Hello,

Our postal sorting centres use small arms that lift letter bundles off one belt and lay them on another. A column blocks the short way round, so each arm swings 270 degrees between two positions. We need a swivel drive for them that runs on compressed air, about 1,500 a year. We buy by public tender, so we state functions and fixed interfaces and ask for proof by test. Our own workshops must be able to change the seals with hand tools.

At 6 bar we need 5 N m of theoretical torque, of which at least 4 N m must reach the arm. Light arms (0.00015 kg m2) make two full cycles a second. The heaviest (0.01 kg m2) may take two seconds a swing, but must stop safely on the plain drive. The shaft must carry 75 N across its tip and 30 N along it. The air is filtered, at 2.5 to 10 bar, and the halls range from -10 to 60 degrees C. An arm that jams at 10 bar must not damage the drive. We expect five million cycles between seal changes.

The drive must fit an 80 by 80 mm square and 125 mm of length, air fittings aside. Some ride on a carriage, so 700 g is the limit. Our plates have a 28 H8 hole and four M5 screws on a 57 mm square. Other stations hold the drive by its side, with two M5 screws 40 mm apart. The arms need a 10 g7 shaft end, 23 mm long, with a DIN 6885 key 3 x 3 x 18 and an M3 thread in the tip. Our air fittings are M5.

Some stations will later need a shorter, adjustable swing and a position signal. Those extras must go on without opening the drive. With the air dumped, a fitter must be able to turn the arm from the rear with a spanner. Please use no silicone, because it stops labels sticking.

Regards,
Technical Purchasing, Sorting Centres

## Design

**What 270 degrees leaves room for**

The worst case is an arm jammed at 10 bar. Torque rises in proportion to pressure, so 5 N m at 6 bar becomes about 8.3 N m, and every piece between the air and the arm must hold that.

A rack and pinion is the first alternative. With a 7 mm pinion radius, the racks travel 7 x 4.71 = 33 mm and reach 33 mm to each side of the axis. That leaves 7 mm inside the 80 mm square for a piston, its seals and an end cap. With 1 mm module teeth, a pinion below 6.25 mm radius has a root thinner than the 10 mm shaft.

A vane in a round chamber needs no gearing. Two blades on one hub would double the torque, but two dividers keep the swing below 180 degrees. So each chamber has one blade and one divider.

One chamber 20 mm wide would need a 64 mm bore for this torque. With 9.5 mm walls the body is then 83 mm across, which is too big. One chamber of 49 mm bore would have to be 38 mm wide. That is 6 mm shorter than two 20 mm chambers with a 4 mm partition, and it has fewer pieces. But its divider is held only at the ends, and bending grows with the square of the span: (38/20)² = 3.6 times. I choose two chambers in tandem and accept the extra 6 mm.

Each chamber has a 49 mm bore, is 20 mm wide, and runs round a 23 mm sleeve. The first moment of one blade's area is 4,198 mm3, so two blades at 0.6 N/mm2 give 5.04 N m. At 10 bar they give 8.4 N m.

**Housings split through the chambers**

A lip seal follows a round corner better than a sharp one, so the chamber's outer corners have a 7 mm radius. Each housing joint cuts a chamber at mid-width. Every half is then an open bowl that a lathe tool can reach. This gives three housings in aluminium 6061-T6: a front one milled from square bar and turned, and two turned from round bar. All are anodised. In steel, the same shapes would weigh 2.9 times as much. Castings would still need every seat and chamber machined.

Spigots of 63.93 mm centre the housings in 64 mm sockets, and 2 mm dowels set their angle. The outer seam stays 0.1 mm open, so the screws close the inner faces, where a slit would let air past the lips. An O-ring 51 x 1 in a 0.75 mm deep groove seals each joint.

Six M3 x 45 screws hold the stack. At 1.2 N m each pulls about 1.2/(0.2 x 0.003) = 2 kN, or 12 kN together. Air acting out to the O-ring's 53 mm outside parts the joint with 2.2 kN at 10 bar. M4 heads would need 8 mm sinks, which reach 33.25 mm from the axis and break through the 33 mm radius of the rear track.

**Vanes and what they rub on**

Both vanes and both dividers are PBT-GF30 cores with a TPU seal moulded over them. At 3,000 of each a year, moulding suits the ribs, and the seal needs a mould anyway. The vane's seal is one skin: a band with two lips round the blade, and a sleeve round the hub. The lips press 0.25 mm into the walls.

Rubber rubbing on rubber along the whole hub would wear and drag. So the divider meets the sleeve with its own hard, polished nose, pressed in by 0.35 mm. Only the last 1.2 mm at each end is soft.

The vanes slide onto four straight splines, 6 mm wide on 13.8 mm. All the grooves open up or down, so two clampings cut them together with the keyway and the square. The mean flank pressure at 10 bar is 4,200/(4 x 1.2 x 13 x 5.6) = 12 MPa. The side load makes it uneven, and I estimate a peak of 33 MPa, still to be tested.

**Where the swing ends**

Two hardened 3 mm pins run from the front wall through both dividers and the partition into the rear wall. Mid-swing at 10 bar, the air pushes each divider with about 246 N. Shared over the four places where the pins enter that chamber's walls, that is 61 N/7.1 mm2 = 9 MPa of shear. Bending governs: 123 N spread over a pin's 20 mm span gives 123 x 20/(8 x 2.65) = 116 MPa. I estimate that the pins' play in the partition and a stall on the buffers can together triple this, which hardened steel still bears.

The blades land on TPU buffers on the dividers, 136 degrees each way, which leaves 1 degree beyond the rated swing at each end. One vane's 4.2 N m at 17 mm is 247 N, over about 60 mm2 of ribs: 4 MPa. I rate the buffers at 0.04 J.

**Shaft and bearings**

The shaft is C45, ground and nickel-plated. Counting only the 8.2 mm round below the keyway, 8.4 N m gives 78 MPa of shear. The 8 mm rear square sees 8,400/(0.208 x 8³) = 79 MPa, and slightly more because its corners are cut. Bending from 75 N at the tip is 75 x 23/84 = 21 MPa in the 9.5 mm undercut.

The bearings carry more than the arm's weight. Mid-swing at 10 bar, air pushes each vane sideways with 36 x 20 mm less the corners, or 700 N. The chambers lie midway between the bearings, so each bearing takes 700 N. This bends the 11.3 mm core of the splines with 700 x 17.1/142 = 84 MPa. The arm adds 75 x 86.7/58.6 = 111 N at the front, which makes about 810 N. I use a sealed 61802, half inside the centring collar, and a sealed 61900 at the rear. For bearings this thin that load is high, so it must be checked against the chosen make's ratings.

The shaft's collar rests on the front inner ring, and the rear lever's nose just touches the rear inner ring. Together they hold the shaft both ways without preload.

**The rear end: stops, sensors and a spanner**

A 66 mm track with a 2 mm groove in front of it takes clamped stops and switch brackets. A lever on the shaft's square meets the stops and carries a magnet. Its slit hub is closed by an M4 screw, so it has no play. The square stands out 8.7 mm behind it for an 8 mm spanner.

**Air to both chambers**

Two M5 ports sit in the rear housing, 22.5 degrees either side of the divider. Each feeds one side of the rear chamber through a 2.5 mm hole, and a 2.5 mm duct in the partition feeds the same side of the front one. The blades stop 44 degrees from the divider, so no lip crosses an opening. A swing takes 40 cm3 in 0.25 s, or 33 m/s through the port's hole. An outside 5/2 valve reverses the drive, and exhaust throttles set its speed. After a dump they have no air to hold back, and at 6 bar the heaviest arm gains the buffers' 0.04 J within 0.5 degrees (0.04/4.5 rad). So a slow-start valve, also outside, feeds the 5/2 valve. The drive's instructions require it, and it has still to be tested with that arm. A jam leaves the throttles no air either, so the supply must be dumped before a jammed arm is freed. There is no wiring inside.

**Building and opening it**

The pins go into the front housing, then the shaft with its bearing, from the front. The rest stacks from the rear: first the shaft seal, the first vane and the first divider. The middle housing, second vane, second divider and rear housing follow, then the six screws, the lever and the key. Each divider goes into an open half chamber, in sight. The rear bearing is a slip fit on the shaft, so it comes off with its housing. Two hex keys open the drive, and the rear divider and rear O-rings then come out by hand. The front ones can't come out before the rear vane. A worn vane or divider is replaced whole. The front bearing does need a press.

**Check against the brief**

- Swing of 270 degrees: met, 272 free.
- Theoretical torque of 5 N m: met, 5.04.
- 4 N m at the arm: to be tested. I estimate 0.5 N m of friction, which leaves 4.5.
- Two cycles a second with light arms: to be tested. At the average 1,080 degrees a second they bring 0.027 J. The buffers' limit is reached at about 1,320, so the throttles must hold the arrival speed below that.
- Heaviest arm: to be tested. Throttled to 160 degrees a second it brings 0.039 J in 1.7 s a swing, which leaves the buffers no reserve. So it is set to the two seconds allowed, or 135 degrees a second and 0.028 J. Anything faster needs outside stops.
- 75 N and 30 N on the shaft: met for the shaft's static strength, even in a 10 bar jam. Below the keyway, 75 x 20.5/54 = 28 MPa of bending and 78 MPa of shear make √(28² + 3 x 78²) = 138 MPa, and normalised C45 yields at 305 MPa. Fatigue at the notches of the splines, keyway and square has still to be worked out, as the air's torque and side load reverse with every swing. Bearing life is to be tested.
- Jam at 10 bar: to be tested, for the bearings and the moulded hubs.
- 2.5 bar and -10 to 60 degrees C: to be tested. 2.5 bar gives 2.1 N m before friction, but cold stiffens the lips.
- Five million cycles: to be tested.
- Size: met, 70 x 70 x 110.2 mm.
- Mass: met, 590 g.
- Plate, side, shaft and air interfaces: met. The 0.5 mm radii at the feet of the centring collar and the shaft end are sunk 0.5 mm into the faces behind them, so sharp-edged holes seat flat. Standing proud, they would need a 0.5 mm chamfer on the plate's hole and a 0.25 mm one on the arm's, as the undercut takes in half of the shaft's radius. The side with the air ports can't lie on a plate that reaches under them.
- Seals changed with hand tools: met for the rear divider and rear O-rings; to be tested for the vanes, which can sit up to 0.026 mm tight on the splines, and so for the front divider and O-rings, which they hold in.
- Extras without opening: met by the track, lever and magnet; the stops and switch brackets themselves are not part of this design.
- Turning by spanner: met, with 8.7 mm of 8 mm square free behind the lever.
- No silicone: met with silicone-free grease, which is also ordered in the bearings.

Weak spots remain. The moulded splines can fit from 0.026 mm tight to 0.114 mm loose, so each lot is gauged. The shaft has about 0.4 degrees of play in the vanes, and 1 degree at worst. Outside stops act on the lever, so the positions they set don't see it. With the loosest square fit, I estimate that a clamped lever in the housings' 6061-T6 would stand at 0.93 of its fatigue limit under 10 bar stalls. That is too close for a piece that may have to stop the heaviest arm, so it is made of 7075-T6, which bears about 1.6 times as much. That brings it to 0.93/1.6 = 0.58, and it still needs an endurance test.

**What the release still waits for**

The tests, the shaft's fatigue sum and the bearing ratings left open above hold up the release.

design.py (build123d, millimetres) builds the pieces and their assembly, and ends with product, the parts list, where each made piece names the folder of its shop programs.

FILE: design.py
"""Tandem semi-rotary vane drive, size 16, 270 degrees.

Every piece is built on the drive's axis: Z runs from the flange to the rear, Y points up.
"""
from math import atan, cos, pi, radians, sin, sqrt, tan

from build123d import *


# ---- Flange and body. Stations (_z) count from the flange's face to the rear.
flange_w = 70
flange_t = 12.5
flange_corner_d = 91.5
flange_blend_r = 1.5
flange_chamfer = 0.5
face_hole_pitch = 57
edge_hole_pitch = 40
edge_thread_depth = 8
edge_drill_depth = 10.5
collar_d, collar_play = 28, 0.04  # centring collar, f8
collar_h = 2.6
body_d = 68
front_joint_z = 13.5
rear_joint_z = 37.5
body_end_z = 52
track_groove_w = 2  # stop holders and sensor brackets hook into this groove
track_groove_d = 63.5
track_d = 66
track_bore_d = 50
rear_z = 63
edge_break = 0.3
lead_in = 0.4
root_r = 0.5  # blend at the foot of the centring collar and of the shaft end, sunk as deep into the face behind it
collar_r = (collar_d - collar_play) / 2

# ---- Threads and holes
m5_d, m5_pitch = 5, 0.8
m4_d, m4_pitch = 4, 0.7
m3_d, m3_pitch = 3, 0.5
countersink = 0.15  # a side, beyond the hole
pin_sink = 0.3  # lead-in where a pin goes in
drill_angle = 140

# ---- Chambers: each housing joint splits one at its widest line
chamber_d = 49
chamber_w = 20
chamber_corner = 7
spigot_d = 64
spigot_h = 3.5
spigot_play = 0.07  # on the diameter, before anodising
seam_gap = 0.1  # at the outer seam: the screws close the inner faces, so that no air passes the lips there
joint_ring_d, joint_cord = 51, 1
joint_groove_w, joint_groove_depth = 1.5, 0.75
shaft_cord = 1.5
recess_w, recess_lead_in = 2.2, 0.5
shaft_ring_gap = 1.2  # radial room of a shaft O-ring
shaft_gap = 0.2  # radial, between the shaft and the walls that it passes
front_chamber_z = front_joint_z + spigot_h
rear_chamber_z = rear_joint_z + spigot_h
front_floor_z = front_chamber_z - chamber_w / 2
rear_floor_z = rear_chamber_z + chamber_w / 2
middle_len = rear_joint_z - front_joint_z
rear_len = rear_z - rear_joint_z

# ---- Screws, dowels and pins
screw_count = 6
screw_circle_d = 58.5
screw_len = 45
screw_head_d, screw_head_h, screw_key = 5.5, 3, 2.5
screw_hole_d = 3.4
screw_sink_d, screw_sink_depth = 6, 7
screw_thread_depth, screw_drill_depth = 8, 10
pin_d = 3
pin_seat_d, pin_pilot_d = 2.98, 2.8
pin_room = 0.6  # under a pin, which is pressed in to its height whatever its length
pin_slip_d = 3.1
ream_run_out = 0.6
dowel_d, dowel_len, dowel_depth = 2, 10, 5.5  # the dowels only clock the housings; the spigots centre them
dowel_seat_d, dowel_pilot_d, dowel_slip_d = 2, 1.8, 2.1  # the seat is reamed H7, and anodising closes it by 0.01
dowel_press = 0.005  # the dowel over size, m6: 0.002 to 0.018 tight in its anodised seat
dowel_circle_d = 57.8  # one and a half diameters inside the spigot's edge, and clear of the O-ring's groove
divider_pin_len, divider_pin_depth = 55, 4.2  # each runs from the front wall through both dividers and the partition into the rear wall
divider_pin_x, divider_pin_y = 4.4, 16.3
pin_start_z = front_floor_z - divider_pin_depth
pin_end_depth = pin_start_z + divider_pin_len + pin_room - rear_floor_z

# ---- Air ways
air_angle = 22.5  # ports and ducts lie this far to each side of the dividers
port_z = 45.5
port_face_d, port_face_r = 10, 33.4  # sealing face for an M5 push-in fitting
port_thread_depth, port_drill_depth = 5, 6.5
duct_d = 2.5
duct_r = 20.5

# ---- Bearings
front_bore, front_od, front_w = 15, 24, 5  # 61802-2RS C3
front_inner_d, front_outer_d = 17.9, 21  # the rings' shoulders
rear_bore, rear_od, rear_w = 10, 22, 6  # 61900-2RS C3
rear_inner_d, rear_outer_d = 13.8, 18.6
bearing_relief = 0.5  # the housing touches the outer ring only
bearing_seal_gap = 0.2
seat_press = 0.005  # seats under size: M7 once anodised
journal_press = 0.002  # front journal over size: k6 once plated; with its seat it leaves a C3 bearing some play
journal_play = 0.015  # rear journal under size: g6 once plated, so that the rear housing slides on and off with its bearing
front_seat_r, rear_seat_r = (front_od - seat_press) / 2, (rear_od - seat_press) / 2
front_journal_d, rear_journal_d = front_bore + journal_press, rear_bore - journal_play
front_seat_z = front_w - collar_h
rear_seat_z = 55.5
rear_bearing_end_z = rear_seat_z + rear_w

# ---- Shaft
output_d, output_play, output_len = 10, 0.02, 23  # g7 once plated
shaft_collar_d, shaft_collar_t = 18, 2.6
tip_chamfer = 0.5
undercut_d, undercut_w, undercut_ramp = 9.5, 2, 0.7
key_w, key_len, key_depth = 3, 18, 1.8  # DIN 6885 A 3 x 3 x 18
keyway_w, keyway_len = 2.98, 18.1  # P9: the key is pressed in
centre_mouth_d, centre_bore_d, centre_bore_depth = 5.3, 3.2, 2.6  # DIN 332-D M3
centre_thread_depth, centre_drill_depth = 9, 12
rear_centre_d, rear_pilot_d, rear_pilot_depth = 3.35, 1.6, 3.4  # DIN 332-A
front_land_d, rear_land_d = 14, 11  # the O-rings run on these, and clear all that they pass on the way there
ramp_angle = 15  # lead-in of both lands and of the rear journal
spline_d, spline_w = 13.8, 6
spline_root_w = 2  # a groove's root is a flat at 45 degrees, this wide and this high
square_af, square_corner_d = 8, 9.8  # rear drive square, a corner in line with the key; the bearing slips over it
square_start_z, square_run_out = 63.8, 6  # its flats run out in cones of this radius
shaft_end_z = 82
end_gap = 0.2  # between a wall and a vane's hub
spline_end_gap = 0.5  # between the splines' end and the rear wall
ramp = 1 / tan(radians(ramp_angle)) / 2  # its length for each millimetre of diameter
shoulder_z = -collar_h - shaft_collar_t
tip_z = shoulder_z - output_len
key_z = shoulder_z - output_len / 2
seat_end_z = front_seat_z - edge_break
front_land_z = front_floor_z + end_gap
spline_start_z = front_land_z + (front_land_d - spline_d) * ramp
spline_end_z = rear_floor_z - spline_end_gap
rear_land_z = rear_seat_z - (rear_land_d - rear_journal_d) * ramp
corner_start_z = rear_bearing_end_z + (rear_journal_d - square_corner_d) * ramp
spline_foot = spline_w / 2 + spline_root_w  # from the axis, along a tooth, to where its flanks begin
square_toe = square_af / sqrt(2)  # from the axis to where two of the square's flats would meet

# ---- Vanes and dividers; an inset counts inward from the chamber's wall
hub_d = 20
hub_len = chamber_w - 2 * end_gap
hub_spline_len = 15  # the bore is plain beyond it, to clear the splines' run-out
spline_play = 0.05  # on a tooth's width and across the roots, before plating, without draft: each vane slides on, and its lips centre it between the walls
spline_flare, spline_flare_len = 0.3, 1  # lead-in, so that the teeth don't shave the flanks
spline_root_gap, spline_tip_gap, slot_corner_r = spline_play / 2, 0.5, 0.8  # the flanks bear over a tooth's whole height, and the roots share the air's side load
sleeve_d = 23
sleeve_lead_in = 0.2  # at the sleeve's rims, within what the walls squeeze flat
web_t, web_inset = 2, 1.2
rib_inset, rib_blend_r = 4, 4
rib_root_y, rib_root_h, rib_tip_h = 8.5, 4.8, 2.4  # the ribs' height from the blade's middle
pocket_w, pocket_pitch, pocket_end_y, pocket_fillet = 2, 4.8, 18, 0.5  # two pockets leave a rim and a middle rib
anchor_d, anchor_inset = 1.4, 2.9
band_w, lip_w, valley_w = 4.4, 0.6, 1.2
band_depth = 5  # it ends inside the rim
valley_inset = 0.35
squeeze = 0.25
sleeve_squeeze = 0.35  # of a divider's hard, polished nose into the hub's sleeve
nose_ramp = 1  # lead-in at both ends of the nose
divider_web_t = 2.4
divider_hole_d, divider_boss_d = 3.05, 6  # the holes are straight, so that they load the pins next to the walls
divider_anchor_d = 1.8
divider_skirt_inset = 3.2
buffer_from, buffer_to = 13, 19.5  # the stretch of the blade that lands on a divider's buffer
buffer_t, buffer_len = 1.5, 13
stop_gap = 0.02
wing_margin, wing_corner_r = 2, 0.6  # a wing of the core backs each buffer, and reaches past it
strap_inset = 0.5  # a strap on the core joins the buffers to the band
draft = 1
bore_draft = 0.5
hub_bore_r = spline_d / 2 + spline_tip_gap
rib_tip_y = chamber_d / 2 - rib_inset
rib_slope = (rib_root_h - rib_tip_h) / (rib_tip_y - rib_root_y)
nose_y = sleeve_d / 2 - sleeve_squeeze + band_w / 2  # the middle of the nose's round

# ---- Stop lever
lever_w, lever_tip_w = 7.5, 5
lever_taper_y, lever_shoulder_y = 23, 27.7
pointer_w, pointer_y = 2.4, 28.9
lever_rear_z = 73.3
lever_front_z = 64
lever_hub_d, lever_nose_d = 22, 13.5
lever_nose_bore, lever_bore_angle, lever_corner_d = 10.5, 118, 10.2
lever_root_r = 13  # blends the arm into the hub, where the outside stops bend it both ways
lever_flank_r, pointer_root_r, pointer_tip_r = 12, 1.1, 0.6
jaw_len, jaw_corner_r, slit_w = 13.5, 1.5, 1  # the hub is slit through a corner of its square, so that it grips all four flats
square_play = 0.05  # until the screw is tightened
clamp_screw_y, clamp_screw_len, clamp_hole_d = 8.5, 20, 4.5
clamp_head_d, clamp_head_h, clamp_key = 7, 4, 3
magnet_d, magnet_h, magnet_y = 4, 3, 21.5
magnet_pocket_d, magnet_pocket_depth = 4.2, 3.2
lever_len = lever_rear_z - rear_bearing_end_z
lever_nose_len = lever_front_z - rear_bearing_end_z

# ---- Ratings
swing = 270
end_angle = 136  # each way, where the vanes meet the buffers, which give about 1 degree more at 6 bar
rated_bar, most_bar = 6, 10
radial_newtons, axial_newtons = 75, 30


def polar(r, angle):
    """The point at radius r, so many degrees round from the top."""
    return (-r * sin(radians(angle)), r * cos(radians(angle)))


screw_spots = [polar(screw_circle_d / 2, 360 / screw_count * k) for k in range(screw_count)]
dowel_spot = polar(dowel_circle_d / 2, 90)
pin_spots = [(side * divider_pin_x, -divider_pin_y) for side in (-1, 1)]
air_angles = [180 - air_angle, 180 + air_angle]
duct_spots = [polar(duct_r, angle) for angle in air_angles]
face_hole_spots = [(i * face_hole_pitch / 2, j * face_hole_pitch / 2) for i, j in ((1, 1), (-1, 1), (-1, -1), (1, -1))]


def drill_point(d):
    return d / 2 / tan(radians(drill_angle / 2))


def radial(angle, r, z, across=0):
    """A place on the outside whose own Z points away from the axis."""
    return Rot(0, 0, angle) * Pos(across, r, z) * Rot(-90, 0, 0)


clamp_place = Location((lever_hub_d / 2, -clamp_screw_y, (lever_nose_len + lever_len) / 2), (0, 90, 0))
edge_hole_places = [radial(angle, flange_w / 2, flange_t / 2, side * edge_hole_pitch / 2) for angle in range(0, 360, 90) for side in (-1, 1)]


# ---- Shared features

def half_section(*points):
    """A sketch through (radius, z) points, to be revolved about Z."""
    with BuildSketch(Plane.XZ) as sketch:
        Polygon(*points, align=None)
    return sketch.sketch


def blend(r, z):
    """A ring that rounds the foot of a round of radius r against a face at z that looks toward -Z."""
    with BuildSketch(Plane.XZ) as sketch:
        with Locations((r, z)):
            Rectangle(root_r, root_r, align=(Align.MIN, Align.MAX))
        with Locations((r + root_r, z - root_r)):
            Circle(root_r, mode=Mode.SUBTRACT)
    with BuildPart() as ring:
        revolve(sketch.sketch, Axis.Z)
    return ring.part


def root_groove(r, z):
    """Sinks the blend of a round of radius r below the face at z, so that a sharp-edged hole seats flat."""
    return annulus(2 * r, 2 * r + 4 * root_r, z, z + root_r)


def blind_hole(d, depth, pilot_d=None, pilot_depth=None, sink=countersink):
    """A countersunk hole down -Z: d to depth, then its pilot drill's diameter and point."""
    steps = [(pilot_d / 2, -depth), (pilot_d / 2, -pilot_depth)] if pilot_d else []
    tip = (pilot_depth or depth) + drill_point(pilot_d or d)
    with BuildPart() as hole:
        revolve(half_section((0, sink), (d / 2 + 2 * sink, sink), (d / 2, -sink), (d / 2, -depth), *steps, (0, -tip)), Axis.Z)
    return hole.part


def through_hole(d, length, sink=countersink):
    """A hole from z = 0 to length, countersunk at both ends."""
    mouth = d / 2 + 2 * sink
    with BuildPart() as hole:
        revolve(half_section((0, -sink), (mouth, -sink), (d / 2, sink), (d / 2, length - sink), (mouth, length + sink), (0, length + sink)), Axis.Z)
    return hole.part


def pressed_pin_hole(seat_d, pilot_d, depth):
    """Reamed for an m6 pin."""
    return blind_hole(seat_d, depth + pin_room, pilot_d, depth + pin_room + ream_run_out, pin_sink)


def chamber():
    """The room that one vane sweeps, about its middle."""
    with BuildPart() as room:
        Cylinder(chamber_d / 2, chamber_w)
        fillet(room.edges().filter_by(GeomType.CIRCLE), chamber_corner)
    return room.part


def spigot_profile(z):
    """(radius, z) from the outside of the body over the seam at z to the joint face on the spigot's end."""
    r, seam = (spigot_d - spigot_play) / 2, z - seam_gap
    return [(body_d / 2, seam - edge_break), (body_d / 2 - edge_break, seam), (r, seam), (r, z + spigot_h - lead_in), (r - lead_in, z + spigot_h)]


def socket_profile():
    """(radius, z) from the mouth of the spigot's seat, at 0, to the joint face in its floor."""
    return [(spigot_d / 2 + lead_in, 0), (spigot_d / 2, lead_in), (spigot_d / 2, spigot_h)]


def seal_recess_profile(shaft_d, floor, way):
    """(radius, z) of a shaft seal's recess, from a chamber's floor into the wall."""
    r = shaft_d / 2 + shaft_ring_gap
    return [(shaft_d / 2 + shaft_cord, floor), (r, floor + way * recess_lead_in), (r, floor + way * recess_w), (shaft_d / 2 + shaft_gap, floor + way * recess_w)]


def socket():
    with BuildPart() as room:
        revolve(half_section((0, 0), *socket_profile(), (0, spigot_h)), Axis.Z)
    return room.part


def joint_groove():
    """For a housing O-ring, below the joint face at 0."""
    mean_d = joint_ring_d + joint_cord
    return annulus(mean_d - joint_groove_w, mean_d + joint_groove_w, -joint_groove_depth, 0)


# ---- Housings

def flange_outline():
    with BuildSketch() as sketch:
        Rectangle(flange_w, flange_w)
        Circle(flange_corner_d / 2, mode=Mode.INTERSECT)
        fillet(sketch.vertices(), flange_blend_r)
    return sketch.sketch


def front_seat_profile():
    """(radius, z) from the collar's face through the bearing's seat and relief to the shaft's passage."""
    r, relief_z = front_land_d / 2 + shaft_gap, front_seat_z + bearing_relief
    return [(front_seat_r + edge_break, -collar_h), (front_seat_r, edge_break - collar_h), (front_seat_r, front_seat_z),
            (front_outer_d / 2, front_seat_z), (front_outer_d / 2, relief_z), (r + edge_break, relief_z), (r, relief_z + edge_break)]


def make_front_housing():
    with BuildPart() as housing:
        extrude(flange_outline(), flange_t)
        chamfer(housing.edges().group_by(Axis.Z)[0], flange_chamfer)
        chamfer(housing.edges().group_by(Axis.Z)[-1], edge_break)
        # Centring collar, body and spigot
        revolve(half_section((0, -collar_h), (collar_r - lead_in, -collar_h), (collar_r, lead_in - collar_h), (collar_r, 0), (0, 0)), Axis.Z)
        add(root_groove(collar_r, 0), mode=Mode.SUBTRACT)
        add(blend(collar_r, root_r))
        revolve(half_section((0, flange_t), (body_d / 2, flange_t), *spigot_profile(front_joint_z), (0, front_chamber_z)), Axis.Z)
        with Locations((0, 0, front_chamber_z)):
            add([chamber(), joint_groove()], mode=Mode.SUBTRACT)
        revolve(half_section((0, -collar_h), *front_seat_profile(), *seal_recess_profile(front_land_d, front_floor_z, -1)[::-1], (0, front_floor_z)), Axis.Z, mode=Mode.SUBTRACT)
        # Mounting threads
        with Locations(*face_hole_spots):
            add(through_hole(m5_d, flange_t), mode=Mode.SUBTRACT)
        with Locations(*edge_hole_places):
            add(blind_hole(m5_d, edge_thread_depth, m5_d - m5_pitch, edge_drill_depth), mode=Mode.SUBTRACT)
        # Housing screws, dowel and divider pins
        with Locations(*[(*spot, front_chamber_z) for spot in screw_spots]):
            add(blind_hole(m3_d, screw_thread_depth, m3_d - m3_pitch, screw_drill_depth), mode=Mode.SUBTRACT)
        with Locations((*dowel_spot, front_chamber_z)):
            add(pressed_pin_hole(dowel_seat_d, dowel_pilot_d, dowel_depth), mode=Mode.SUBTRACT)
        with Locations(*[(*spot, front_floor_z) for spot in pin_spots]):
            add(pressed_pin_hole(pin_seat_d, pin_pilot_d, divider_pin_depth), mode=Mode.SUBTRACT)
    return housing.part


def make_middle_housing():
    """Origin in its front rim."""
    partition_z = spigot_h + chamber_w / 2
    partition_t = middle_len - chamber_w
    with BuildPart() as housing:
        revolve(half_section((0, 0), (body_d / 2 - edge_break, 0), (body_d / 2, edge_break), *spigot_profile(middle_len), (0, middle_len + spigot_h)), Axis.Z)
        add(socket(), mode=Mode.SUBTRACT)
        with Locations((0, 0, spigot_h), (0, 0, middle_len + spigot_h)):
            add(chamber(), mode=Mode.SUBTRACT)
        with Locations((0, 0, middle_len + spigot_h)):
            add(joint_groove(), mode=Mode.SUBTRACT)
        # Through the partition: the shaft, the divider pins and the two air ducts
        with Locations((0, 0, partition_z)):
            add(through_hole(front_land_d + 2 * shaft_gap, partition_t), mode=Mode.SUBTRACT)
            with Locations(*pin_spots):
                add(through_hole(pin_slip_d, partition_t, pin_sink), mode=Mode.SUBTRACT)
            with Locations(*duct_spots):
                Cylinder(duct_d / 2, chamber_w, mode=Mode.SUBTRACT)
        # Housing screws and dowels
        with Locations(*[(*spot, spigot_h) for spot in screw_spots]):
            add(through_hole(screw_hole_d, middle_len), mode=Mode.SUBTRACT)
        with Locations(Location((*dowel_spot, spigot_h), (180, 0, 0))):
            add(blind_hole(dowel_slip_d, dowel_depth, sink=pin_sink), mode=Mode.SUBTRACT)
        with Locations((*dowel_spot, middle_len + spigot_h)):
            add(pressed_pin_hole(dowel_seat_d, dowel_pilot_d, dowel_depth), mode=Mode.SUBTRACT)
    return housing.part


def rear_seat_profile():
    """(radius, z) from the stop track's face through the dish, the bearing's seat and its relief to the shaft's passage."""
    dish, seat = rear_bearing_end_z - rear_joint_z, rear_seat_z - rear_joint_z
    return [(track_bore_d / 2 + edge_break, rear_len), (track_bore_d / 2, rear_len - edge_break), (track_bore_d / 2, dish),
            (rear_seat_r + edge_break, dish), (rear_seat_r, dish - edge_break), (rear_seat_r, seat),
            (rear_outer_d / 2, seat), (rear_outer_d / 2, seat - bearing_relief), (rear_land_d / 2 + shaft_gap, seat - bearing_relief)]


def make_rear_housing():
    """Origin in its front rim."""
    step, floor = body_end_z - rear_joint_z, rear_floor_z - rear_joint_z
    with BuildPart() as housing:
        # Body, clamping groove and stop track
        revolve(half_section(
            (0, 0), (body_d / 2 - edge_break, 0), (body_d / 2, edge_break), (body_d / 2, step - edge_break), (body_d / 2 - edge_break, step),
            (track_groove_d / 2, step), (track_groove_d / 2, step + track_groove_w), (track_d / 2, step + track_groove_w),
            (track_d / 2, rear_len - edge_break), (track_d / 2 - edge_break, rear_len), (0, rear_len)), Axis.Z)
        add(socket(), mode=Mode.SUBTRACT)
        with Locations((0, 0, spigot_h)):
            add(chamber(), mode=Mode.SUBTRACT)
        revolve(half_section((0, floor), *seal_recess_profile(rear_land_d, floor, 1), *rear_seat_profile()[::-1], (0, rear_len)), Axis.Z, mode=Mode.SUBTRACT)
        # Housing screws, dowel and divider pins
        with Locations(*[(*spot, rear_len) for spot in screw_spots]):
            CounterBoreHole(screw_hole_d / 2, screw_sink_d / 2, screw_sink_depth)
        with Locations(Location((*dowel_spot, spigot_h), (180, 0, 0))):
            add(blind_hole(dowel_slip_d, dowel_depth, sink=pin_sink), mode=Mode.SUBTRACT)
        with Locations(*[Location((*spot, floor), (180, 0, 0)) for spot in pin_spots]):
            add(blind_hole(pin_slip_d, pin_end_depth, sink=pin_sink), mode=Mode.SUBTRACT)
        # Air ports, M5
        with Locations(*[radial(angle, port_face_r, port_z - rear_joint_z) for angle in air_angles]):
            Cylinder(port_face_d / 2, body_d / 2 - port_face_r, align=(Align.CENTER, Align.CENTER, Align.MIN), mode=Mode.SUBTRACT)
            add(blind_hole(m5_d, port_thread_depth, m5_d - m5_pitch, port_drill_depth), mode=Mode.SUBTRACT)
            Cylinder(duct_d / 2, port_face_r - duct_r, align=(Align.CENTER, Align.CENTER, Align.MAX), mode=Mode.SUBTRACT)
    return housing.part


# ---- Shaft

def vee_groove(x, y, start_z, end_z, r):
    """A 90 degree vee along Z that opens toward +Y, its bottom at (x, y). It is 2 r wide, and runs out in a cone about start_z."""
    with BuildPart() as groove:
        with BuildSketch(Plane.XY.offset(start_z)) as half:
            Polygon((x, y), (x + r, y + r), (x + r, y + 2 * r), (x, y + 2 * r), align=None)
        revolve(half.sketch, Axis((x, y, start_z), (0, 1, 0)), 180)
        extrude(half.sketch, end_z - start_z)
        mirror(about=Plane.YZ.offset(x))
    return groove.part


def spline_groove():
    """The groove between the upper tooth and the one toward +X."""
    start, end = spline_start_z + spline_root_w, spline_end_z + spline_root_w
    with BuildPart() as groove:
        add(vee_groove(spline_foot, spline_w / 2, start, end, spline_root_w))
        with BuildSketch(Plane(radial(0, spline_w / 2, (start + end) / 2, spline_foot + spline_root_w))):
            SlotCenterToCenter(end - start, 2 * spline_root_w, rotation=90)
        extrude(amount=2 * spline_root_w)
    return groove.part


def four_times(cut):
    """A cut in the quarter +X +Y, mirrored into all four."""
    upper = [cut, cut.mirror(Plane.YZ)]
    return upper + [part.mirror(Plane.XZ) for part in upper]


def make_shaft():
    r, corner_r = (output_d - output_play) / 2, square_corner_d / 2
    centre_cone = (centre_mouth_d - centre_bore_d) / 2 * sqrt(3)
    with BuildPart() as shaft:
        revolve(half_section(
            (0, tip_z), (r - tip_chamfer, tip_z), (r, tip_z + tip_chamfer), (r, shoulder_z - undercut_w),
            (undercut_d / 2, shoulder_z - undercut_w + undercut_ramp), (undercut_d / 2, shoulder_z),
            (shaft_collar_d / 2 - edge_break, shoulder_z), (shaft_collar_d / 2, shoulder_z + edge_break), (shaft_collar_d / 2, -collar_h),
            (front_journal_d / 2, -collar_h), (front_journal_d / 2, seat_end_z), (front_land_d / 2, seat_end_z + (front_bore - front_land_d) / 2),
            (front_land_d / 2, front_land_z), (spline_d / 2, spline_start_z),
            (spline_d / 2, spline_end_z - tip_chamfer), (spline_d / 2 - tip_chamfer, spline_end_z), (rear_land_d / 2, spline_end_z),
            (rear_land_d / 2, rear_land_z), (rear_journal_d / 2, rear_seat_z), (rear_journal_d / 2, rear_bearing_end_z), (corner_r, corner_start_z),
            (corner_r, shaft_end_z - tip_chamfer), (corner_r - tip_chamfer, shaft_end_z),
            (rear_centre_d / 2, shaft_end_z), (rear_pilot_d / 2, shaft_end_z - (rear_centre_d - rear_pilot_d) / 2 * sqrt(3)),
            (rear_pilot_d / 2, shaft_end_z - rear_pilot_depth), (0, shaft_end_z - rear_pilot_depth - drill_point(rear_pilot_d))), Axis.Z)
        add(root_groove(undercut_d / 2, shoulder_z), mode=Mode.SUBTRACT)
        add(blend(undercut_d / 2, shoulder_z + root_r))
        # Threaded centre hole
        core_r = (m3_d - m3_pitch) / 2
        revolve(half_section(*[(x, tip_z + depth) for x, depth in (
            (0, 0), (centre_mouth_d / 2, 0), (centre_bore_d / 2, centre_cone), (centre_bore_d / 2, centre_bore_depth),
            (m3_d / 2, centre_bore_depth), (m3_d / 2, centre_thread_depth), (core_r, centre_thread_depth), (core_r, centre_drill_depth),
            (0, centre_drill_depth + drill_point(2 * core_r)))]), Axis.Z, mode=Mode.SUBTRACT)
        # Keyway
        with BuildSketch(Plane(radial(0, output_d / 2 - key_depth, key_z))):
            SlotOverall(keyway_len, keyway_w, rotation=90)
        extrude(amount=key_w, mode=Mode.SUBTRACT)
        # Splines: a tooth lies in line with the keyway
        add(four_times(spline_groove()), mode=Mode.SUBTRACT)
        # Square for the lever and the rear drive
        add(four_times(vee_groove(square_toe, 0, square_start_z, shaft_end_z, square_run_out)), mode=Mode.SUBTRACT)
    return shaft.part


# ---- Vanes and dividers: built about the chamber's middle, the blade along +Y

def blade_sketch(inset, root_y):
    """The chamber's section drawn in by inset, from root_y to its round end."""
    tip_y = chamber_d / 2 - inset
    with BuildSketch() as sketch:
        with Locations(((root_y + tip_y) / 2, 0)):
            Rectangle(tip_y - root_y, chamber_w - 2 * inset)
        fillet(sketch.vertices().group_by(Axis.X)[-1], chamber_corner - inset)
    return sketch.sketch


def blade_outline(inset, x, root_y):
    return Plane.YZ.offset(x) * blade_sketch(inset, root_y)


def lip_band(root_y):
    """A blade filled out to its two lips, from root_y outward."""
    rows = [(band_w / 2, -squeeze), (band_w / 2 - lip_w, -squeeze), (valley_w / 2, valley_inset)]
    rows = [(-x, inset) for x, inset in rows] + rows[::-1]
    with BuildPart() as band:
        loft([blade_outline(inset, x, root_y) for x, inset in rows], ruled=True)
    return band.part


def ramped_round(r, rise, length):
    """A round that presses on both walls, with a lead-in at each end."""
    end = chamber_w / 2 + squeeze
    rim = [(r, end - length), (r - rise, end), (0, end)]
    with BuildPart() as round_part:
        revolve(half_section(*[(x, -z) for x, z in rim[::-1]], *rim), Axis.Z)
    return round_part.part


def spline_outline(flare=0):
    """The hub's splined bore, opened by flare at its flanks and roots."""
    root = (spline_foot + spline_w / 2) / sqrt(2) + spline_root_gap + flare
    with BuildSketch() as sketch:
        with PolarLocations(0, 2, angular_range=180):
            Rectangle(hub_d, spline_w + spline_play + 2 * flare)
        Rectangle(2 * root, 2 * root, rotation=45)
        Circle(hub_bore_r + flare / 2, mode=Mode.INTERSECT)
        fillet(sketch.vertices().sort_by_distance((0, 0, 0))[-8:], slot_corner_r)
    return sketch.sketch


def hub_bore():
    """The rear half of the hub's bore: straight splines, their lead-in and a plain mouth."""
    end, spline_end = hub_len / 2, hub_spline_len / 2
    r, straight = hub_bore_r + end_gap, spline_end - spline_flare_len
    with BuildPart() as bore:
        extrude(spline_outline(), straight)
        loft([Plane.XY.offset(straight) * spline_outline(), Plane.XY.offset(spline_end) * spline_outline(spline_flare)], ruled=True)
        revolve(half_section((0, spline_end), (r, spline_end), (r + end_gap / 4, end - edge_break), (r + edge_break, end), (0, end)), Axis.Z)
    return bore.part


def rib_height(y):
    return rib_root_h - rib_slope * (y - rib_root_y)


def vane_outline():
    """The hub and the blade's ribs, seen along the axis."""
    with BuildSketch() as sketch:
        Circle(hub_d / 2)
        Polygon(*[(side * rib_height(y), y) for side, y in ((-1, 0), (1, 0), (1, chamber_d / 2), (-1, chamber_d / 2))], align=None)
        fillet(sketch.vertices().filter_by_position(Axis.Y, rib_root_y / 2, hub_d / 2), rib_blend_r)
    return sketch.sketch


def blade_pockets():
    """The two hollows between the ribs on one face of the blade."""
    with BuildPart() as pockets:
        with BuildSketch(Plane.YZ.offset(web_t / 2)):
            with GridLocations(0, pocket_pitch, 1, 2):
                SlotOverall(2 * pocket_end_y, pocket_w)
        extrude(amount=hub_d / 2, taper=-draft)
        fillet(pockets.edges().group_by(Axis.X)[0], pocket_fillet)
    return pockets.part


def blade_ribs():
    """The rim and the middle rib on one face of the blade, which blend into the hub and fall toward the tip."""
    with BuildPart() as ribs:
        extrude(blade_outline(rib_inset, web_t / 2, 0), hub_d / 2, taper=draft)
        add(blade_pockets(), mode=Mode.SUBTRACT)
        extrude(vane_outline(), hub_len / 2, both=True, mode=Mode.INTERSECT)
    return ribs.part


def anchor_spots():
    """(y, z) of the holes round the blade's edge through which the seal keys on."""
    y, z, r = chamber_d / 2 - chamber_corner, chamber_w / 2 - chamber_corner, chamber_corner - anchor_inset
    half = [(y - chamber_corner / 2, z + r)] + [(y + r * cos(radians(a)), z + r * sin(radians(a))) for a in (30, 90)]
    return [(y + r, 0)] + [(y, side * z) for y, z in half for side in (-1, 1)]


def make_vane_core():
    with BuildPart() as core:
        Cylinder(hub_d / 2, hub_len, rotation=(0, 0, 90))
        extrude(blade_outline(web_inset, 0, rib_root_y), web_t / 2, both=True)
        add([blade_ribs(), blade_ribs().mirror(Plane.YZ)])
        with BuildSketch(Plane.YZ):
            with Locations(*anchor_spots()):
                Circle(anchor_d / 2)
        extrude(amount=web_t / 2, both=True, mode=Mode.SUBTRACT)
        add([hub_bore(), hub_bore().mirror(Plane.XY)], mode=Mode.SUBTRACT)
    return core.part


def sleeve_bevel():
    """Relieves the sleeve's rear end to one lip near its rim."""
    with BuildPart() as bevel:
        end = chamber_w / 2 + squeeze
        revolve(half_section((0, hub_len / 2), (hub_d / 2, hub_len / 2), (sleeve_d / 2 - sleeve_lead_in - lip_w, end), (0, end)), Axis.Z)
    return bevel.part


def vane_skin():
    """The band round the blade's edge and the hub's sleeve, both still solid."""
    with BuildPart() as skin:
        add(lip_band(rib_root_y))
        extrude(blade_outline(band_depth, 0, 0), band_w, both=True, mode=Mode.SUBTRACT)
        add(ramped_round(sleeve_d / 2, sleeve_lead_in, squeeze))
    return skin.part


def make_vane_seal():
    """One skin: the band with its two lips, and the hub's sleeve, whose ends seal on the walls."""
    with BuildPart() as seal:
        add(vane_skin())
        Cylinder(hub_d / 2, chamber_w, rotation=(0, 0, 90), mode=Mode.SUBTRACT)
        add([sleeve_bevel(), sleeve_bevel().mirror(Plane.XY)], mode=Mode.SUBTRACT)
        add(make_vane_core(), mode=Mode.SUBTRACT)
    return seal.part


def stop_point(y, depth):
    """In a divider: the point so deep under the face of a vane's ribs, y along its blade, at the end of the swing."""
    lean, angle = atan(rib_slope), radians(180 - end_angle)
    along, h = y + depth * sin(lean), rib_height(y) + stop_gap + depth * cos(lean)
    return (along * sin(angle) - h * cos(angle), along * cos(angle) + h * sin(angle))


def both_sides(*side):
    """A sketch through these points and their mirror images in X."""
    with BuildSketch() as sketch:
        Polygon(*side, *[(-x, y) for x, y in side[::-1]], align=None)
    return sketch.sketch


def divider_wings():
    """The rear half of the two wings, whose slanted faces carry the buffers."""
    front, back = divider_pin_y - divider_boss_d / 2, divider_pin_y + divider_boss_d / 2
    (x0, y0), (x1, y1) = stop_point(buffer_from, buffer_t), stop_point(buffer_to + wing_margin, buffer_t)
    slope = (y1 - y0) / (x1 - x0)
    with BuildPart() as wings:
        extrude(both_sides((x0 + (front - y0) / slope, front), (x1, y1), (x1 - (back - y1) * slope, back)), buffer_len / 2, taper=draft)
        fillet(wings.edges().filter_by_position(Axis.Z, 0, buffer_len / 2, inclusive=(False, False)).sort_by(Axis.Y)[2:], wing_corner_r)
    return wings.part


def make_divider_core():
    """A web, a block for the two pins, two wings, and the round nose on which the vane's sleeve runs."""
    half = chamber_w / 2 - web_inset
    pins = [(-divider_pin_x, divider_pin_y), (divider_pin_x, divider_pin_y)]
    with BuildPart() as core:
        with BuildSketch():
            with Locations((0, (divider_pin_y + chamber_d / 2) / 2)):
                Rectangle(divider_web_t, chamber_d / 2 - divider_pin_y)
        extrude(amount=half, taper=draft)
        extrude(blade_outline(web_inset, 0, 0), divider_web_t, both=True, mode=Mode.INTERSECT)
        with BuildSketch():
            with Locations((0, divider_pin_y)):
                SlotCenterToCenter(2 * divider_pin_x, divider_boss_d)
        extrude(amount=half, taper=draft)
        add(divider_wings())
        with BuildSketch():
            with Locations((0, nose_y)):
                Circle(band_w / 2)
        extrude(amount=half)
        with BuildSketch():
            with Locations((0, divider_pin_y)):
                Circle(divider_anchor_d / 2)
        extrude(amount=half, taper=-bore_draft, mode=Mode.SUBTRACT)
        with Locations(*[(*spot, half) for spot in pins]):
            CounterSinkHole(divider_hole_d / 2, divider_hole_d / 2 + pin_sink, half, 90)
        mirror(about=Plane.XY)
    return core.part


def divider_skin():
    """A band with two lips on the chamber's walls, whose ends carry the nose on to the walls, and a buffer on each wing; still solid."""
    toe, tip = stop_point(buffer_from, 0), stop_point(buffer_to, 0)
    with BuildPart() as skin:
        add(lip_band(nose_y))
        extrude(blade_outline(divider_skirt_inset, 0, 0), band_w, both=True, mode=Mode.SUBTRACT)
        with Locations((0, nose_y)):
            add(ramped_round(band_w / 2, sleeve_squeeze, nose_ramp))
        with Locations((0, divider_pin_y)):  # the strand that ties both sides together through the core
            Cylinder(divider_anchor_d / 2 + edge_break, chamber_w - web_inset)
        back = [(tip[0], tip[1] + buffer_t + 2 * edge_break), stop_point(buffer_from, buffer_t + edge_break)]  # inside the core
        extrude(both_sides(toe, tip, *back), buffer_len / 2, both=True)
        extrude(both_sides((divider_pin_x, toe[1]), (divider_pin_x, nose_y + edge_break)), chamber_w / 2 - strap_inset, both=True)
    return skin.part


def make_divider_seal():
    with BuildPart() as seal:
        add(divider_skin())
        add(make_divider_core(), mode=Mode.SUBTRACT)
    return seal.part


# ---- Stop lever

def lever_outline():
    half = [(lever_w / 2, 0), (lever_w / 2, lever_taper_y), (lever_tip_w / 2, lever_shoulder_y), (pointer_w / 2, lever_shoulder_y)]
    with BuildSketch() as sketch:
        Circle(lever_hub_d / 2)
        Rectangle(lever_hub_d, jaw_len, align=(Align.CENTER, Align.MAX))
        fillet(sketch.vertices().group_by(Axis.Y)[0], jaw_corner_r)
        Polygon(*half, (0, pointer_y), *[(-x, y) for x, y in half[::-1]], align=None)
        root_y = sqrt(lever_hub_d ** 2 - lever_w ** 2) / 2
        for (x, y), r in (((lever_w / 2, root_y), lever_root_r), (half[1], lever_flank_r), (half[2], edge_break), (half[3], pointer_root_r), ((0, pointer_y), pointer_tip_r)):
            fillet([v for v in sketch.vertices() if abs(abs(v.X) - x) + abs(v.Y - y) < 0.01], r)
    return sketch.sketch


def lever_square():
    """The corners of the lever's square hole, which are cut off just clear of the shaft's."""
    far = lever_corner_d / 2
    near = (square_af + square_play) / sqrt(2) - far
    half = [(near, -far), (far, -near), (far, near), (near, far)]
    return half + [(-x, -y) for x, y in half]


def make_stop_lever():
    """Origin in the nose that bears on the rear bearing's inner ring."""
    r = lever_nose_bore / 2
    with BuildPart() as lever:
        extrude(Plane.XY.offset(lever_nose_len) * lever_outline(), lever_len - lever_nose_len)
        Cylinder(lever_nose_d / 2, lever_nose_len, align=(Align.CENTER, Align.CENTER, Align.MIN))
        with BuildSketch():
            Polygon(*lever_square(), align=None)
        extrude(amount=lever_len, mode=Mode.SUBTRACT)
        # The nose is bored clear of the flats' run-out, and leads the square in
        revolve(half_section((0, 0), (r, 0), (r, lever_nose_len - lead_in), (0, lever_nose_len - lead_in + r / tan(radians(lever_bore_angle / 2)))), Axis.Z, mode=Mode.SUBTRACT)
        # Clamp: slit, clearance hole in one jaw, thread in the other
        Box(slit_w, jaw_len, lever_len, align=(Align.CENTER, Align.MAX, Align.MIN), mode=Mode.SUBTRACT)
        with Locations(clamp_place):
            CounterBoreHole(m4_d / 2, clamp_hole_d / 2, lever_hub_d / 2, lever_hub_d)
        with Locations((0, magnet_y, lever_len)):
            CounterSinkHole(magnet_pocket_d / 2, magnet_pocket_d / 2 + pin_sink, magnet_pocket_depth, 90)
    return lever.part


# ---- Standard parts

def annulus(bore, outside, start, end, chamfered=None):
    """A ring; chamfered picks its inner (0) or outer (-1) edges."""
    with BuildPart() as ring:
        with BuildSketch(Plane.XY.offset(start)):
            Circle(outside / 2)
            Circle(bore / 2, mode=Mode.SUBTRACT)
        extrude(amount=end - start)
        if chamfered is not None:
            chamfer(ring.edges().filter_by(GeomType.CIRCLE).group_by(SortBy.RADIUS)[chamfered], edge_break)
    return ring.part


def make_front_inner_ring():
    return annulus(front_bore, front_inner_d, 0, front_w, 0)


def make_front_outer_ring():
    return annulus(front_outer_d, front_od, 0, front_w, -1)


def make_front_bearing_seals():
    """The two lip seals with the balls between them."""
    return annulus(front_inner_d + bearing_seal_gap, front_outer_d, edge_break, front_w - edge_break)


def make_rear_inner_ring():
    return annulus(rear_bore, rear_inner_d, 0, rear_w, 0)


def make_rear_outer_ring():
    return annulus(rear_outer_d, rear_od, 0, rear_w, -1)


def make_rear_bearing_seals():
    return annulus(rear_inner_d + bearing_seal_gap, rear_outer_d, edge_break, rear_w - edge_break)


def o_ring(bore, cord):
    with BuildPart() as ring:
        Torus((bore + cord) / 2, cord / 2)
    return ring.part


def make_housing_o_ring():
    return o_ring(joint_ring_d, joint_cord)


def make_front_shaft_seal():
    return o_ring(front_land_d, shaft_cord)


def make_rear_shaft_seal():
    return o_ring(rear_land_d, shaft_cord)


def rod(d, length, end_chamfer):
    with BuildPart() as pin:
        Cylinder(d / 2, length, align=(Align.CENTER, Align.CENTER, Align.MIN))
        chamfer(pin.edges().filter_by(GeomType.CIRCLE), end_chamfer)
    return pin.part


def make_divider_pin():
    return rod(pin_d, divider_pin_len, edge_break)


def make_housing_dowel():
    return rod(dowel_d + dowel_press, dowel_len, dowel_d / 10)


def make_magnet():
    return rod(magnet_d, magnet_h, edge_break / 2)


def cap_screw(d, length, head_d, head_h, key):
    with BuildPart() as screw:
        revolve(half_section(
            (0, -length), (d / 2 - edge_break, -length), (d / 2, edge_break - length), (d / 2, 0), (head_d / 2, 0),
            (head_d / 2, head_h - edge_break), (head_d / 2 - edge_break, head_h), (0, head_h)), Axis.Z)
        with BuildSketch(Plane.XY.offset(head_h)):
            RegularPolygon(key / 2, 6, major_radius=False)
        extrude(amount=-head_h / 2, mode=Mode.SUBTRACT)
    return screw.part


def make_housing_screw():
    return cap_screw(m3_d, screw_len, screw_head_d, screw_head_h, screw_key)


def make_clamp_screw():
    return cap_screw(m4_d, clamp_screw_len, clamp_head_d, clamp_head_h, clamp_key)


def make_key():
    with BuildPart() as key:
        with BuildSketch():
            SlotOverall(key_len, key_w, rotation=90)
        extrude(amount=key_w)
        chamfer(key.edges().group_by(Axis.Z)[0] + key.edges().group_by(Axis.Z)[-1], edge_break / 2)
    return key.part


if __name__ == "__main__":
    axis_h = flange_w / 2
    frame = Location((0, 0, axis_h), (-90, 0, 180))  # the drive's axis lies along +y

    def at(z, spot=(0, 0), turn=0):
        return frame * Location((*spot, z), (0, 0, turn))

    def world(z, spot=(0, 0)):
        return [round(v, 3) for v in at(z, spot).position]

    chambers = (front_chamber_z, rear_chamber_z)
    vane_core, vane_seal, divider_core, divider_seal = make_vane_core(), make_vane_seal(), make_divider_core(), make_divider_seal()
    joint_ring, dowel, pin, screw = make_housing_o_ring(), make_housing_dowel(), make_divider_pin(), make_housing_screw()

    assembly = Compound(children=[
        at(0) * make_front_housing(),  # Front housing-1
        at(front_joint_z) * make_middle_housing(),  # Middle housing-1
        at(rear_joint_z) * make_rear_housing(),  # Rear housing-1
        at(0) * make_shaft(),  # Shaft-1
        frame * radial(0, output_d / 2 - key_depth, key_z) * make_key(),  # Key-1
        *[at(z) * vane_core for z in chambers],  # Vane core
        *[at(z) * vane_seal for z in chambers],  # Vane seal
        *[at(z, turn=180) * divider_core for z in chambers],  # Divider core
        *[at(z, turn=180) * divider_seal for z in chambers],  # Divider seal
        *[at(pin_start_z, spot) * pin for spot in pin_spots],  # Divider pin
        *[at(z - dowel_depth, dowel_spot) * dowel for z in chambers],  # Housing dowel
        *[at(z - joint_groove_depth / 2) * joint_ring for z in chambers],  # Housing O-ring
        at(front_floor_z - recess_w / 2) * make_front_shaft_seal(),  # Front shaft seal-1
        at(rear_floor_z + recess_w / 2) * make_rear_shaft_seal(),  # Rear shaft seal-1
        at(-collar_h) * make_front_outer_ring(),  # Front bearing outer ring-1
        at(-collar_h) * make_front_bearing_seals(),  # Front bearing seals-1
        at(-collar_h) * make_front_inner_ring(),  # Front bearing inner ring-1
        at(rear_seat_z) * make_rear_outer_ring(),  # Rear bearing outer ring-1
        at(rear_seat_z) * make_rear_bearing_seals(),  # Rear bearing seals-1
        at(rear_seat_z) * make_rear_inner_ring(),  # Rear bearing inner ring-1
        *[at(rear_z - screw_sink_depth, spot) * screw for spot in screw_spots],  # Housing screw
        at(rear_bearing_end_z) * make_stop_lever(),  # Stop lever-1
        at(lever_rear_z - magnet_pocket_depth, (0, magnet_y)) * make_magnet(),  # Magnet-1
        at(rear_bearing_end_z) * clamp_place * make_clamp_screw(),  # Clamp screw-1
    ])

    # Torque = pressure x the first moment of a blade's area about the axis, for each of the two vanes: 5.04 N m at 6 bar
    corner_area = (1 - pi / 4) * chamber_corner ** 2
    corner_arm = chamber_d / 2 - chamber_corner * (10 - 3 * pi) / (12 - 3 * pi)
    blade_moment = chamber_w * (chamber_d ** 2 - sleeve_d ** 2) / 8 - 2 * corner_area * corner_arm
    torque_per_bar = len(chambers) * blade_moment * 0.1 / 1000

    front, rear, up, left = [0, -1, 0], [0, 1, 0], [0, 0, 1], [-1, 0, 0]
    front_unit = f"sealed ball bearing 61802-2RS C3 {front_bore}x{front_od}x{front_w}, silicone-free grease"
    rear_unit = f"sealed ball bearing 61900-2RS C3 {rear_bore}x{rear_od}x{rear_w}, silicone-free grease"
    front_bearing = ["Front bearing outer ring-1", "Front bearing seals-1", "Front bearing inner ring-1"]
    rear_bearing = ["Rear bearing outer ring-1", "Rear bearing seals-1", "Rear bearing inner ring-1"]

    def overmoulded(name, k):
        # The seal is injected round its core in the mould
        return {"group": f"{name.lower()} {k}", "steps": [{"put": [f"{name} core-{k}"]}, {"put": [f"{name} seal-{k}"], "in_place": "poured"}]}

    product = {
        "name": "Tandem semi-rotary vane drive, size 16, 270 degrees",
        "yearly": 1500,
        "pieces": {
            "Front housing": {"folder": "front_housing", "material": "aluminium 6061-T6", "finish": "aluminium"},
            "Middle housing": {"folder": "middle_housing", "material": "aluminium 6061-T6", "finish": "aluminium"},
            "Rear housing": {"folder": "rear_housing", "material": "aluminium 6061-T6", "finish": "aluminium"},
            "Shaft": {"folder": "shaft", "material": "steel C45", "finish": "nickel"},
            "Vane core": {"folder": "vane_core", "material": "PBT-GF30", "finish": "dark grey plastic"},
            # The moulded seals and the O-rings are 70 Shore A, and run in silicone-free grease
            "Vane seal": {"folder": "vane_seal", "material": "TPU", "finish": "#d9a441 plastic"},
            "Divider core": {"folder": "divider_core", "material": "PBT-GF30", "finish": "dark grey plastic"},
            "Divider seal": {"folder": "divider_seal", "material": "TPU", "finish": "#d9a441 plastic"},
            "Stop lever": {"folder": "stop_lever", "material": "aluminium 7075-T6", "finish": "aluminium"},
            "Key": {"bought": "parallel key DIN 6885 A 3x3x18", "material": "steel C45", "finish": "steel", "grams": 1.2},
            "Divider pin": {"bought": f"hardened dowel pin DIN 6325 {pin_d}m6x{divider_pin_len}", "material": "bearing steel 100Cr6", "finish": "steel", "grams": 3},
            "Housing dowel": {"bought": f"ISO2338 {dowel_d}x{dowel_len}"},
            "Housing O-ring": {"bought": f"ORING {joint_ring_d}x{joint_cord}", "material": "TPU"},
            "Front shaft seal": {"bought": f"ORING {front_land_d}x{shaft_cord}", "material": "TPU"},
            "Rear shaft seal": {"bought": f"ORING {rear_land_d}x{shaft_cord}", "material": "TPU"},
            "Front bearing outer ring": {"bought": front_unit, "material": "bearing steel 100Cr6", "finish": "steel", "grams": 3.2},
            "Front bearing seals": {"bought": front_unit, "material": "rubber NBR", "finish": "black rubber", "grams": 1.6},
            "Front bearing inner ring": {"bought": front_unit, "material": "bearing steel 100Cr6", "finish": "steel", "grams": 2.2},
            "Rear bearing outer ring": {"bought": rear_unit, "material": "bearing steel 100Cr6", "finish": "steel", "grams": 4.4},
            "Rear bearing seals": {"bought": rear_unit, "material": "rubber NBR", "finish": "black rubber", "grams": 2.5},
            "Rear bearing inner ring": {"bought": rear_unit, "material": "bearing steel 100Cr6", "finish": "steel", "grams": 2.7},
            "Housing screw": {"bought": f"ISO4762 M{m3_d}x{screw_len}", "finish": "zinc steel"},
            "Magnet": {"bought": f"MAGNET {magnet_d}x{magnet_h}"},
            # Class 8.8, tightened to 2.2 N m: it presses the hub on all four flats of the square, which carry the torque without play
            "Clamp screw": {"bought": f"ISO4762 M{m4_d}x{clamp_screw_len}", "finish": "zinc steel"},
        },
        "bodies": {
            "housing": ["Front housing-1", "Middle housing-1", "Rear housing-1"],
            "rotor": ["Shaft-1", "Key-1", "Vane core-1", "Vane core-2", "Vane seal-1", "Vane seal-2", "Front bearing inner ring-1",
                      "Rear bearing inner ring-1", "Stop lever-1", "Magnet-1", "Clamp screw-1"],
        },
        "joins": [
            *[[f"{name} seal-{k}", f"{name} core-{k}", "overmould"] for name in ("Vane", "Divider") for k in (1, 2)],
            ["Front bearing outer ring-1", "Front housing-1", "press"],
            ["Rear bearing outer ring-1", "Rear housing-1", "press"],
            ["Front bearing inner ring-1", "Shaft-1", "press"],
            ["Divider pin-1", "Front housing-1", "press"],
            ["Divider pin-2", "Front housing-1", "press"],
            ["Housing dowel-1", "Front housing-1", "press"],
            ["Housing dowel-2", "Middle housing-1", "press"],
            ["Key-1", "Shaft-1", "press"],
            ["Magnet-1", "Stop lever-1", "glue"],
            ["Stop lever-1", "Shaft-1", "clamp"],
        ],
        "joints": [{"name": "swivel", "type": "hinge", "on": "housing", "moves": "rotor", "at": world(0), "axis": rear, "range": [-end_angle, end_angle]}],
        # The buffers bear the full air torque and 0.04 J of impact: a load of 0.0002 kg m2 at full speed, or 0.01 kg m2 throttled to 135 degrees a second, which brings 0.028 J.
        "stops": [{"joint": "swivel", "at": side * end_angle, "between": [f"Vane core-{k}", f"Divider seal-{k}"]} for side in (-1, 1) for k in (1, 2)],
        # Supply: compressed air, 2.5 to 10 bar, through an outside slow-start valve and 5/2 valve; dumping it is the emergency stop. There are no electrics.
        # Each M5 port feeds one side of the rear vane, and through its duct in the partition the same side of the front vane.
        # Ratings are theoretical, before about 0.5 N m of seal friction: 200 N of lip and nose force in each chamber, at a mean radius of 14, greased to 0.08.
        # The motor is all three housings with both dividers and both vanes; one piece of each side is named
        "drives": [{"joint": "swivel", "by": ["Middle housing-1", "Vane core-1"], "rated": round(torque_per_bar * rated_bar, 2),
                    "peak": round(torque_per_bar * most_bar, 2), "speed": 4 * swing, "brake": False}],
        # The payload is what the shaft may carry; how fast it may arrive is set by its inertia, as stated at the stops
        "tools": [{"on": "Shaft-1", "at": world(key_z), "payload_kg": round(radial_newtons / 9.81, 1)}],
        "order": [
            {"put": ["Front housing-1"]},
            {"put": ["Divider pin-1", "Divider pin-2", "Housing dowel-1"], "from": rear, "travel": 20},
            # The front bearing is pressed on by its inner ring, then in by its outer ring: no force goes through its balls
            {"group": "shaft", "steps": [{"put": ["Shaft-1"]}, {"put": front_bearing, "from": rear, "travel": 90}]},
            {"put": ["@shaft"], "from": front, "travel": 90},
            {"put": ["Front shaft seal-1"], "from": rear, "travel": 85},
            # Each vane slides down the greased splines to the wall, its blade in line with the keyway
            overmoulded("Vane", 1),
            {"put": ["@vane 1"], "from": rear, "travel": 85},
            # Each divider runs down the pins into an open half chamber, in sight, and rides up on the greased sleeve by its ramp
            overmoulded("Divider", 1),
            {"put": ["@divider 1"], "from": rear, "travel": 85},
            {"put": ["Housing O-ring-1"], "from": rear, "travel": 75},
            {"group": "middle", "steps": [{"put": ["Middle housing-1"]}, {"put": ["Housing dowel-2"], "from": rear, "travel": 15}]},
            {"put": ["@middle"], "from": rear, "travel": 75},
            overmoulded("Vane", 2),
            {"put": ["@vane 2"], "from": rear, "travel": 60},
            overmoulded("Divider", 2),
            {"put": ["@divider 2"], "from": rear, "travel": 60},
            {"put": ["Housing O-ring-2"], "from": rear, "travel": 50},
            # The rear bearing is pressed in by its outer ring, and centres the housing before the O-ring meets its ramp
            {"group": "rear", "steps": [
                {"put": ["Rear housing-1"]},
                {"put": rear_bearing, "from": rear, "travel": 15},
                {"put": ["Rear shaft seal-1"], "from": front, "travel": 25}]},
            {"put": ["@rear"], "from": rear, "travel": 60},
            {"put": [f"Housing screw-{k + 1}" for k in range(screw_count)], "from": rear, "travel": 60},
            # The lever is clamped where it just touches the rear bearing: it holds the shaft one way, the collar the other, without preload
            {"group": "lever", "steps": [{"put": ["Stop lever-1"]}, {"put": ["Magnet-1"], "from": rear, "travel": 6}]},
            {"put": ["@lever"], "from": rear, "travel": 30},
            {"put": ["Clamp screw-1"], "from": left, "travel": 25},
            {"put": ["Key-1"], "from": up, "travel": 10},
        ],
        "show": [
            {"move": {"swivel": swing / 2}, "seconds": 1},
            {"move": {"swivel": -swing / 2}, "seconds": 1.5},
            {"move": {"swivel": swing / 2}, "seconds": 1},
            {"move": {"swivel": -swing / 2}, "seconds": 1.5},
            {"move": {"swivel": 0}, "seconds": 1},
        ],
        "carries": [{"on": ["Shaft-1"], "newtons": radial_newtons}, {"on": ["Shaft-1"], "newtons": axial_newtons, "way": front}],
        "stands": False,
        "mounted": ["Front housing-1"],
        "spec": {
            "size": [flange_w, shaft_end_z - tip_z, flange_w],
            "grams": 590,
            # From each port through the rear chamber into the duct that feeds the front chamber
            "flows": [{"of": "air", "bar": most_bar, "in": world(port_z, polar(port_face_r - port_thread_depth / 2, angle)), "out": world(sum(chambers) / 2, polar(duct_r, angle)), "bore": duct_d - 0.1}
                      for angle in air_angles],
            "loads": [{"joint": "swivel", "newton_metres": round(torque_per_bar * most_bar, 2)},
                      {"on": "Shaft-1", "newtons": radial_newtons, "way": [0, 0, -1], "at": world(tip_z)},
                      *[{"in": f"{name} housing-1", "bar": most_bar} for name in ("Front", "Middle", "Rear")]],
            "mates": [["Front housing-1", f"holes {face_hole_pitch}"], ["Front housing-1", "M5"], ["Rear housing-1", "M5"], ["Shaft-1", "M3"]],
        },
    }
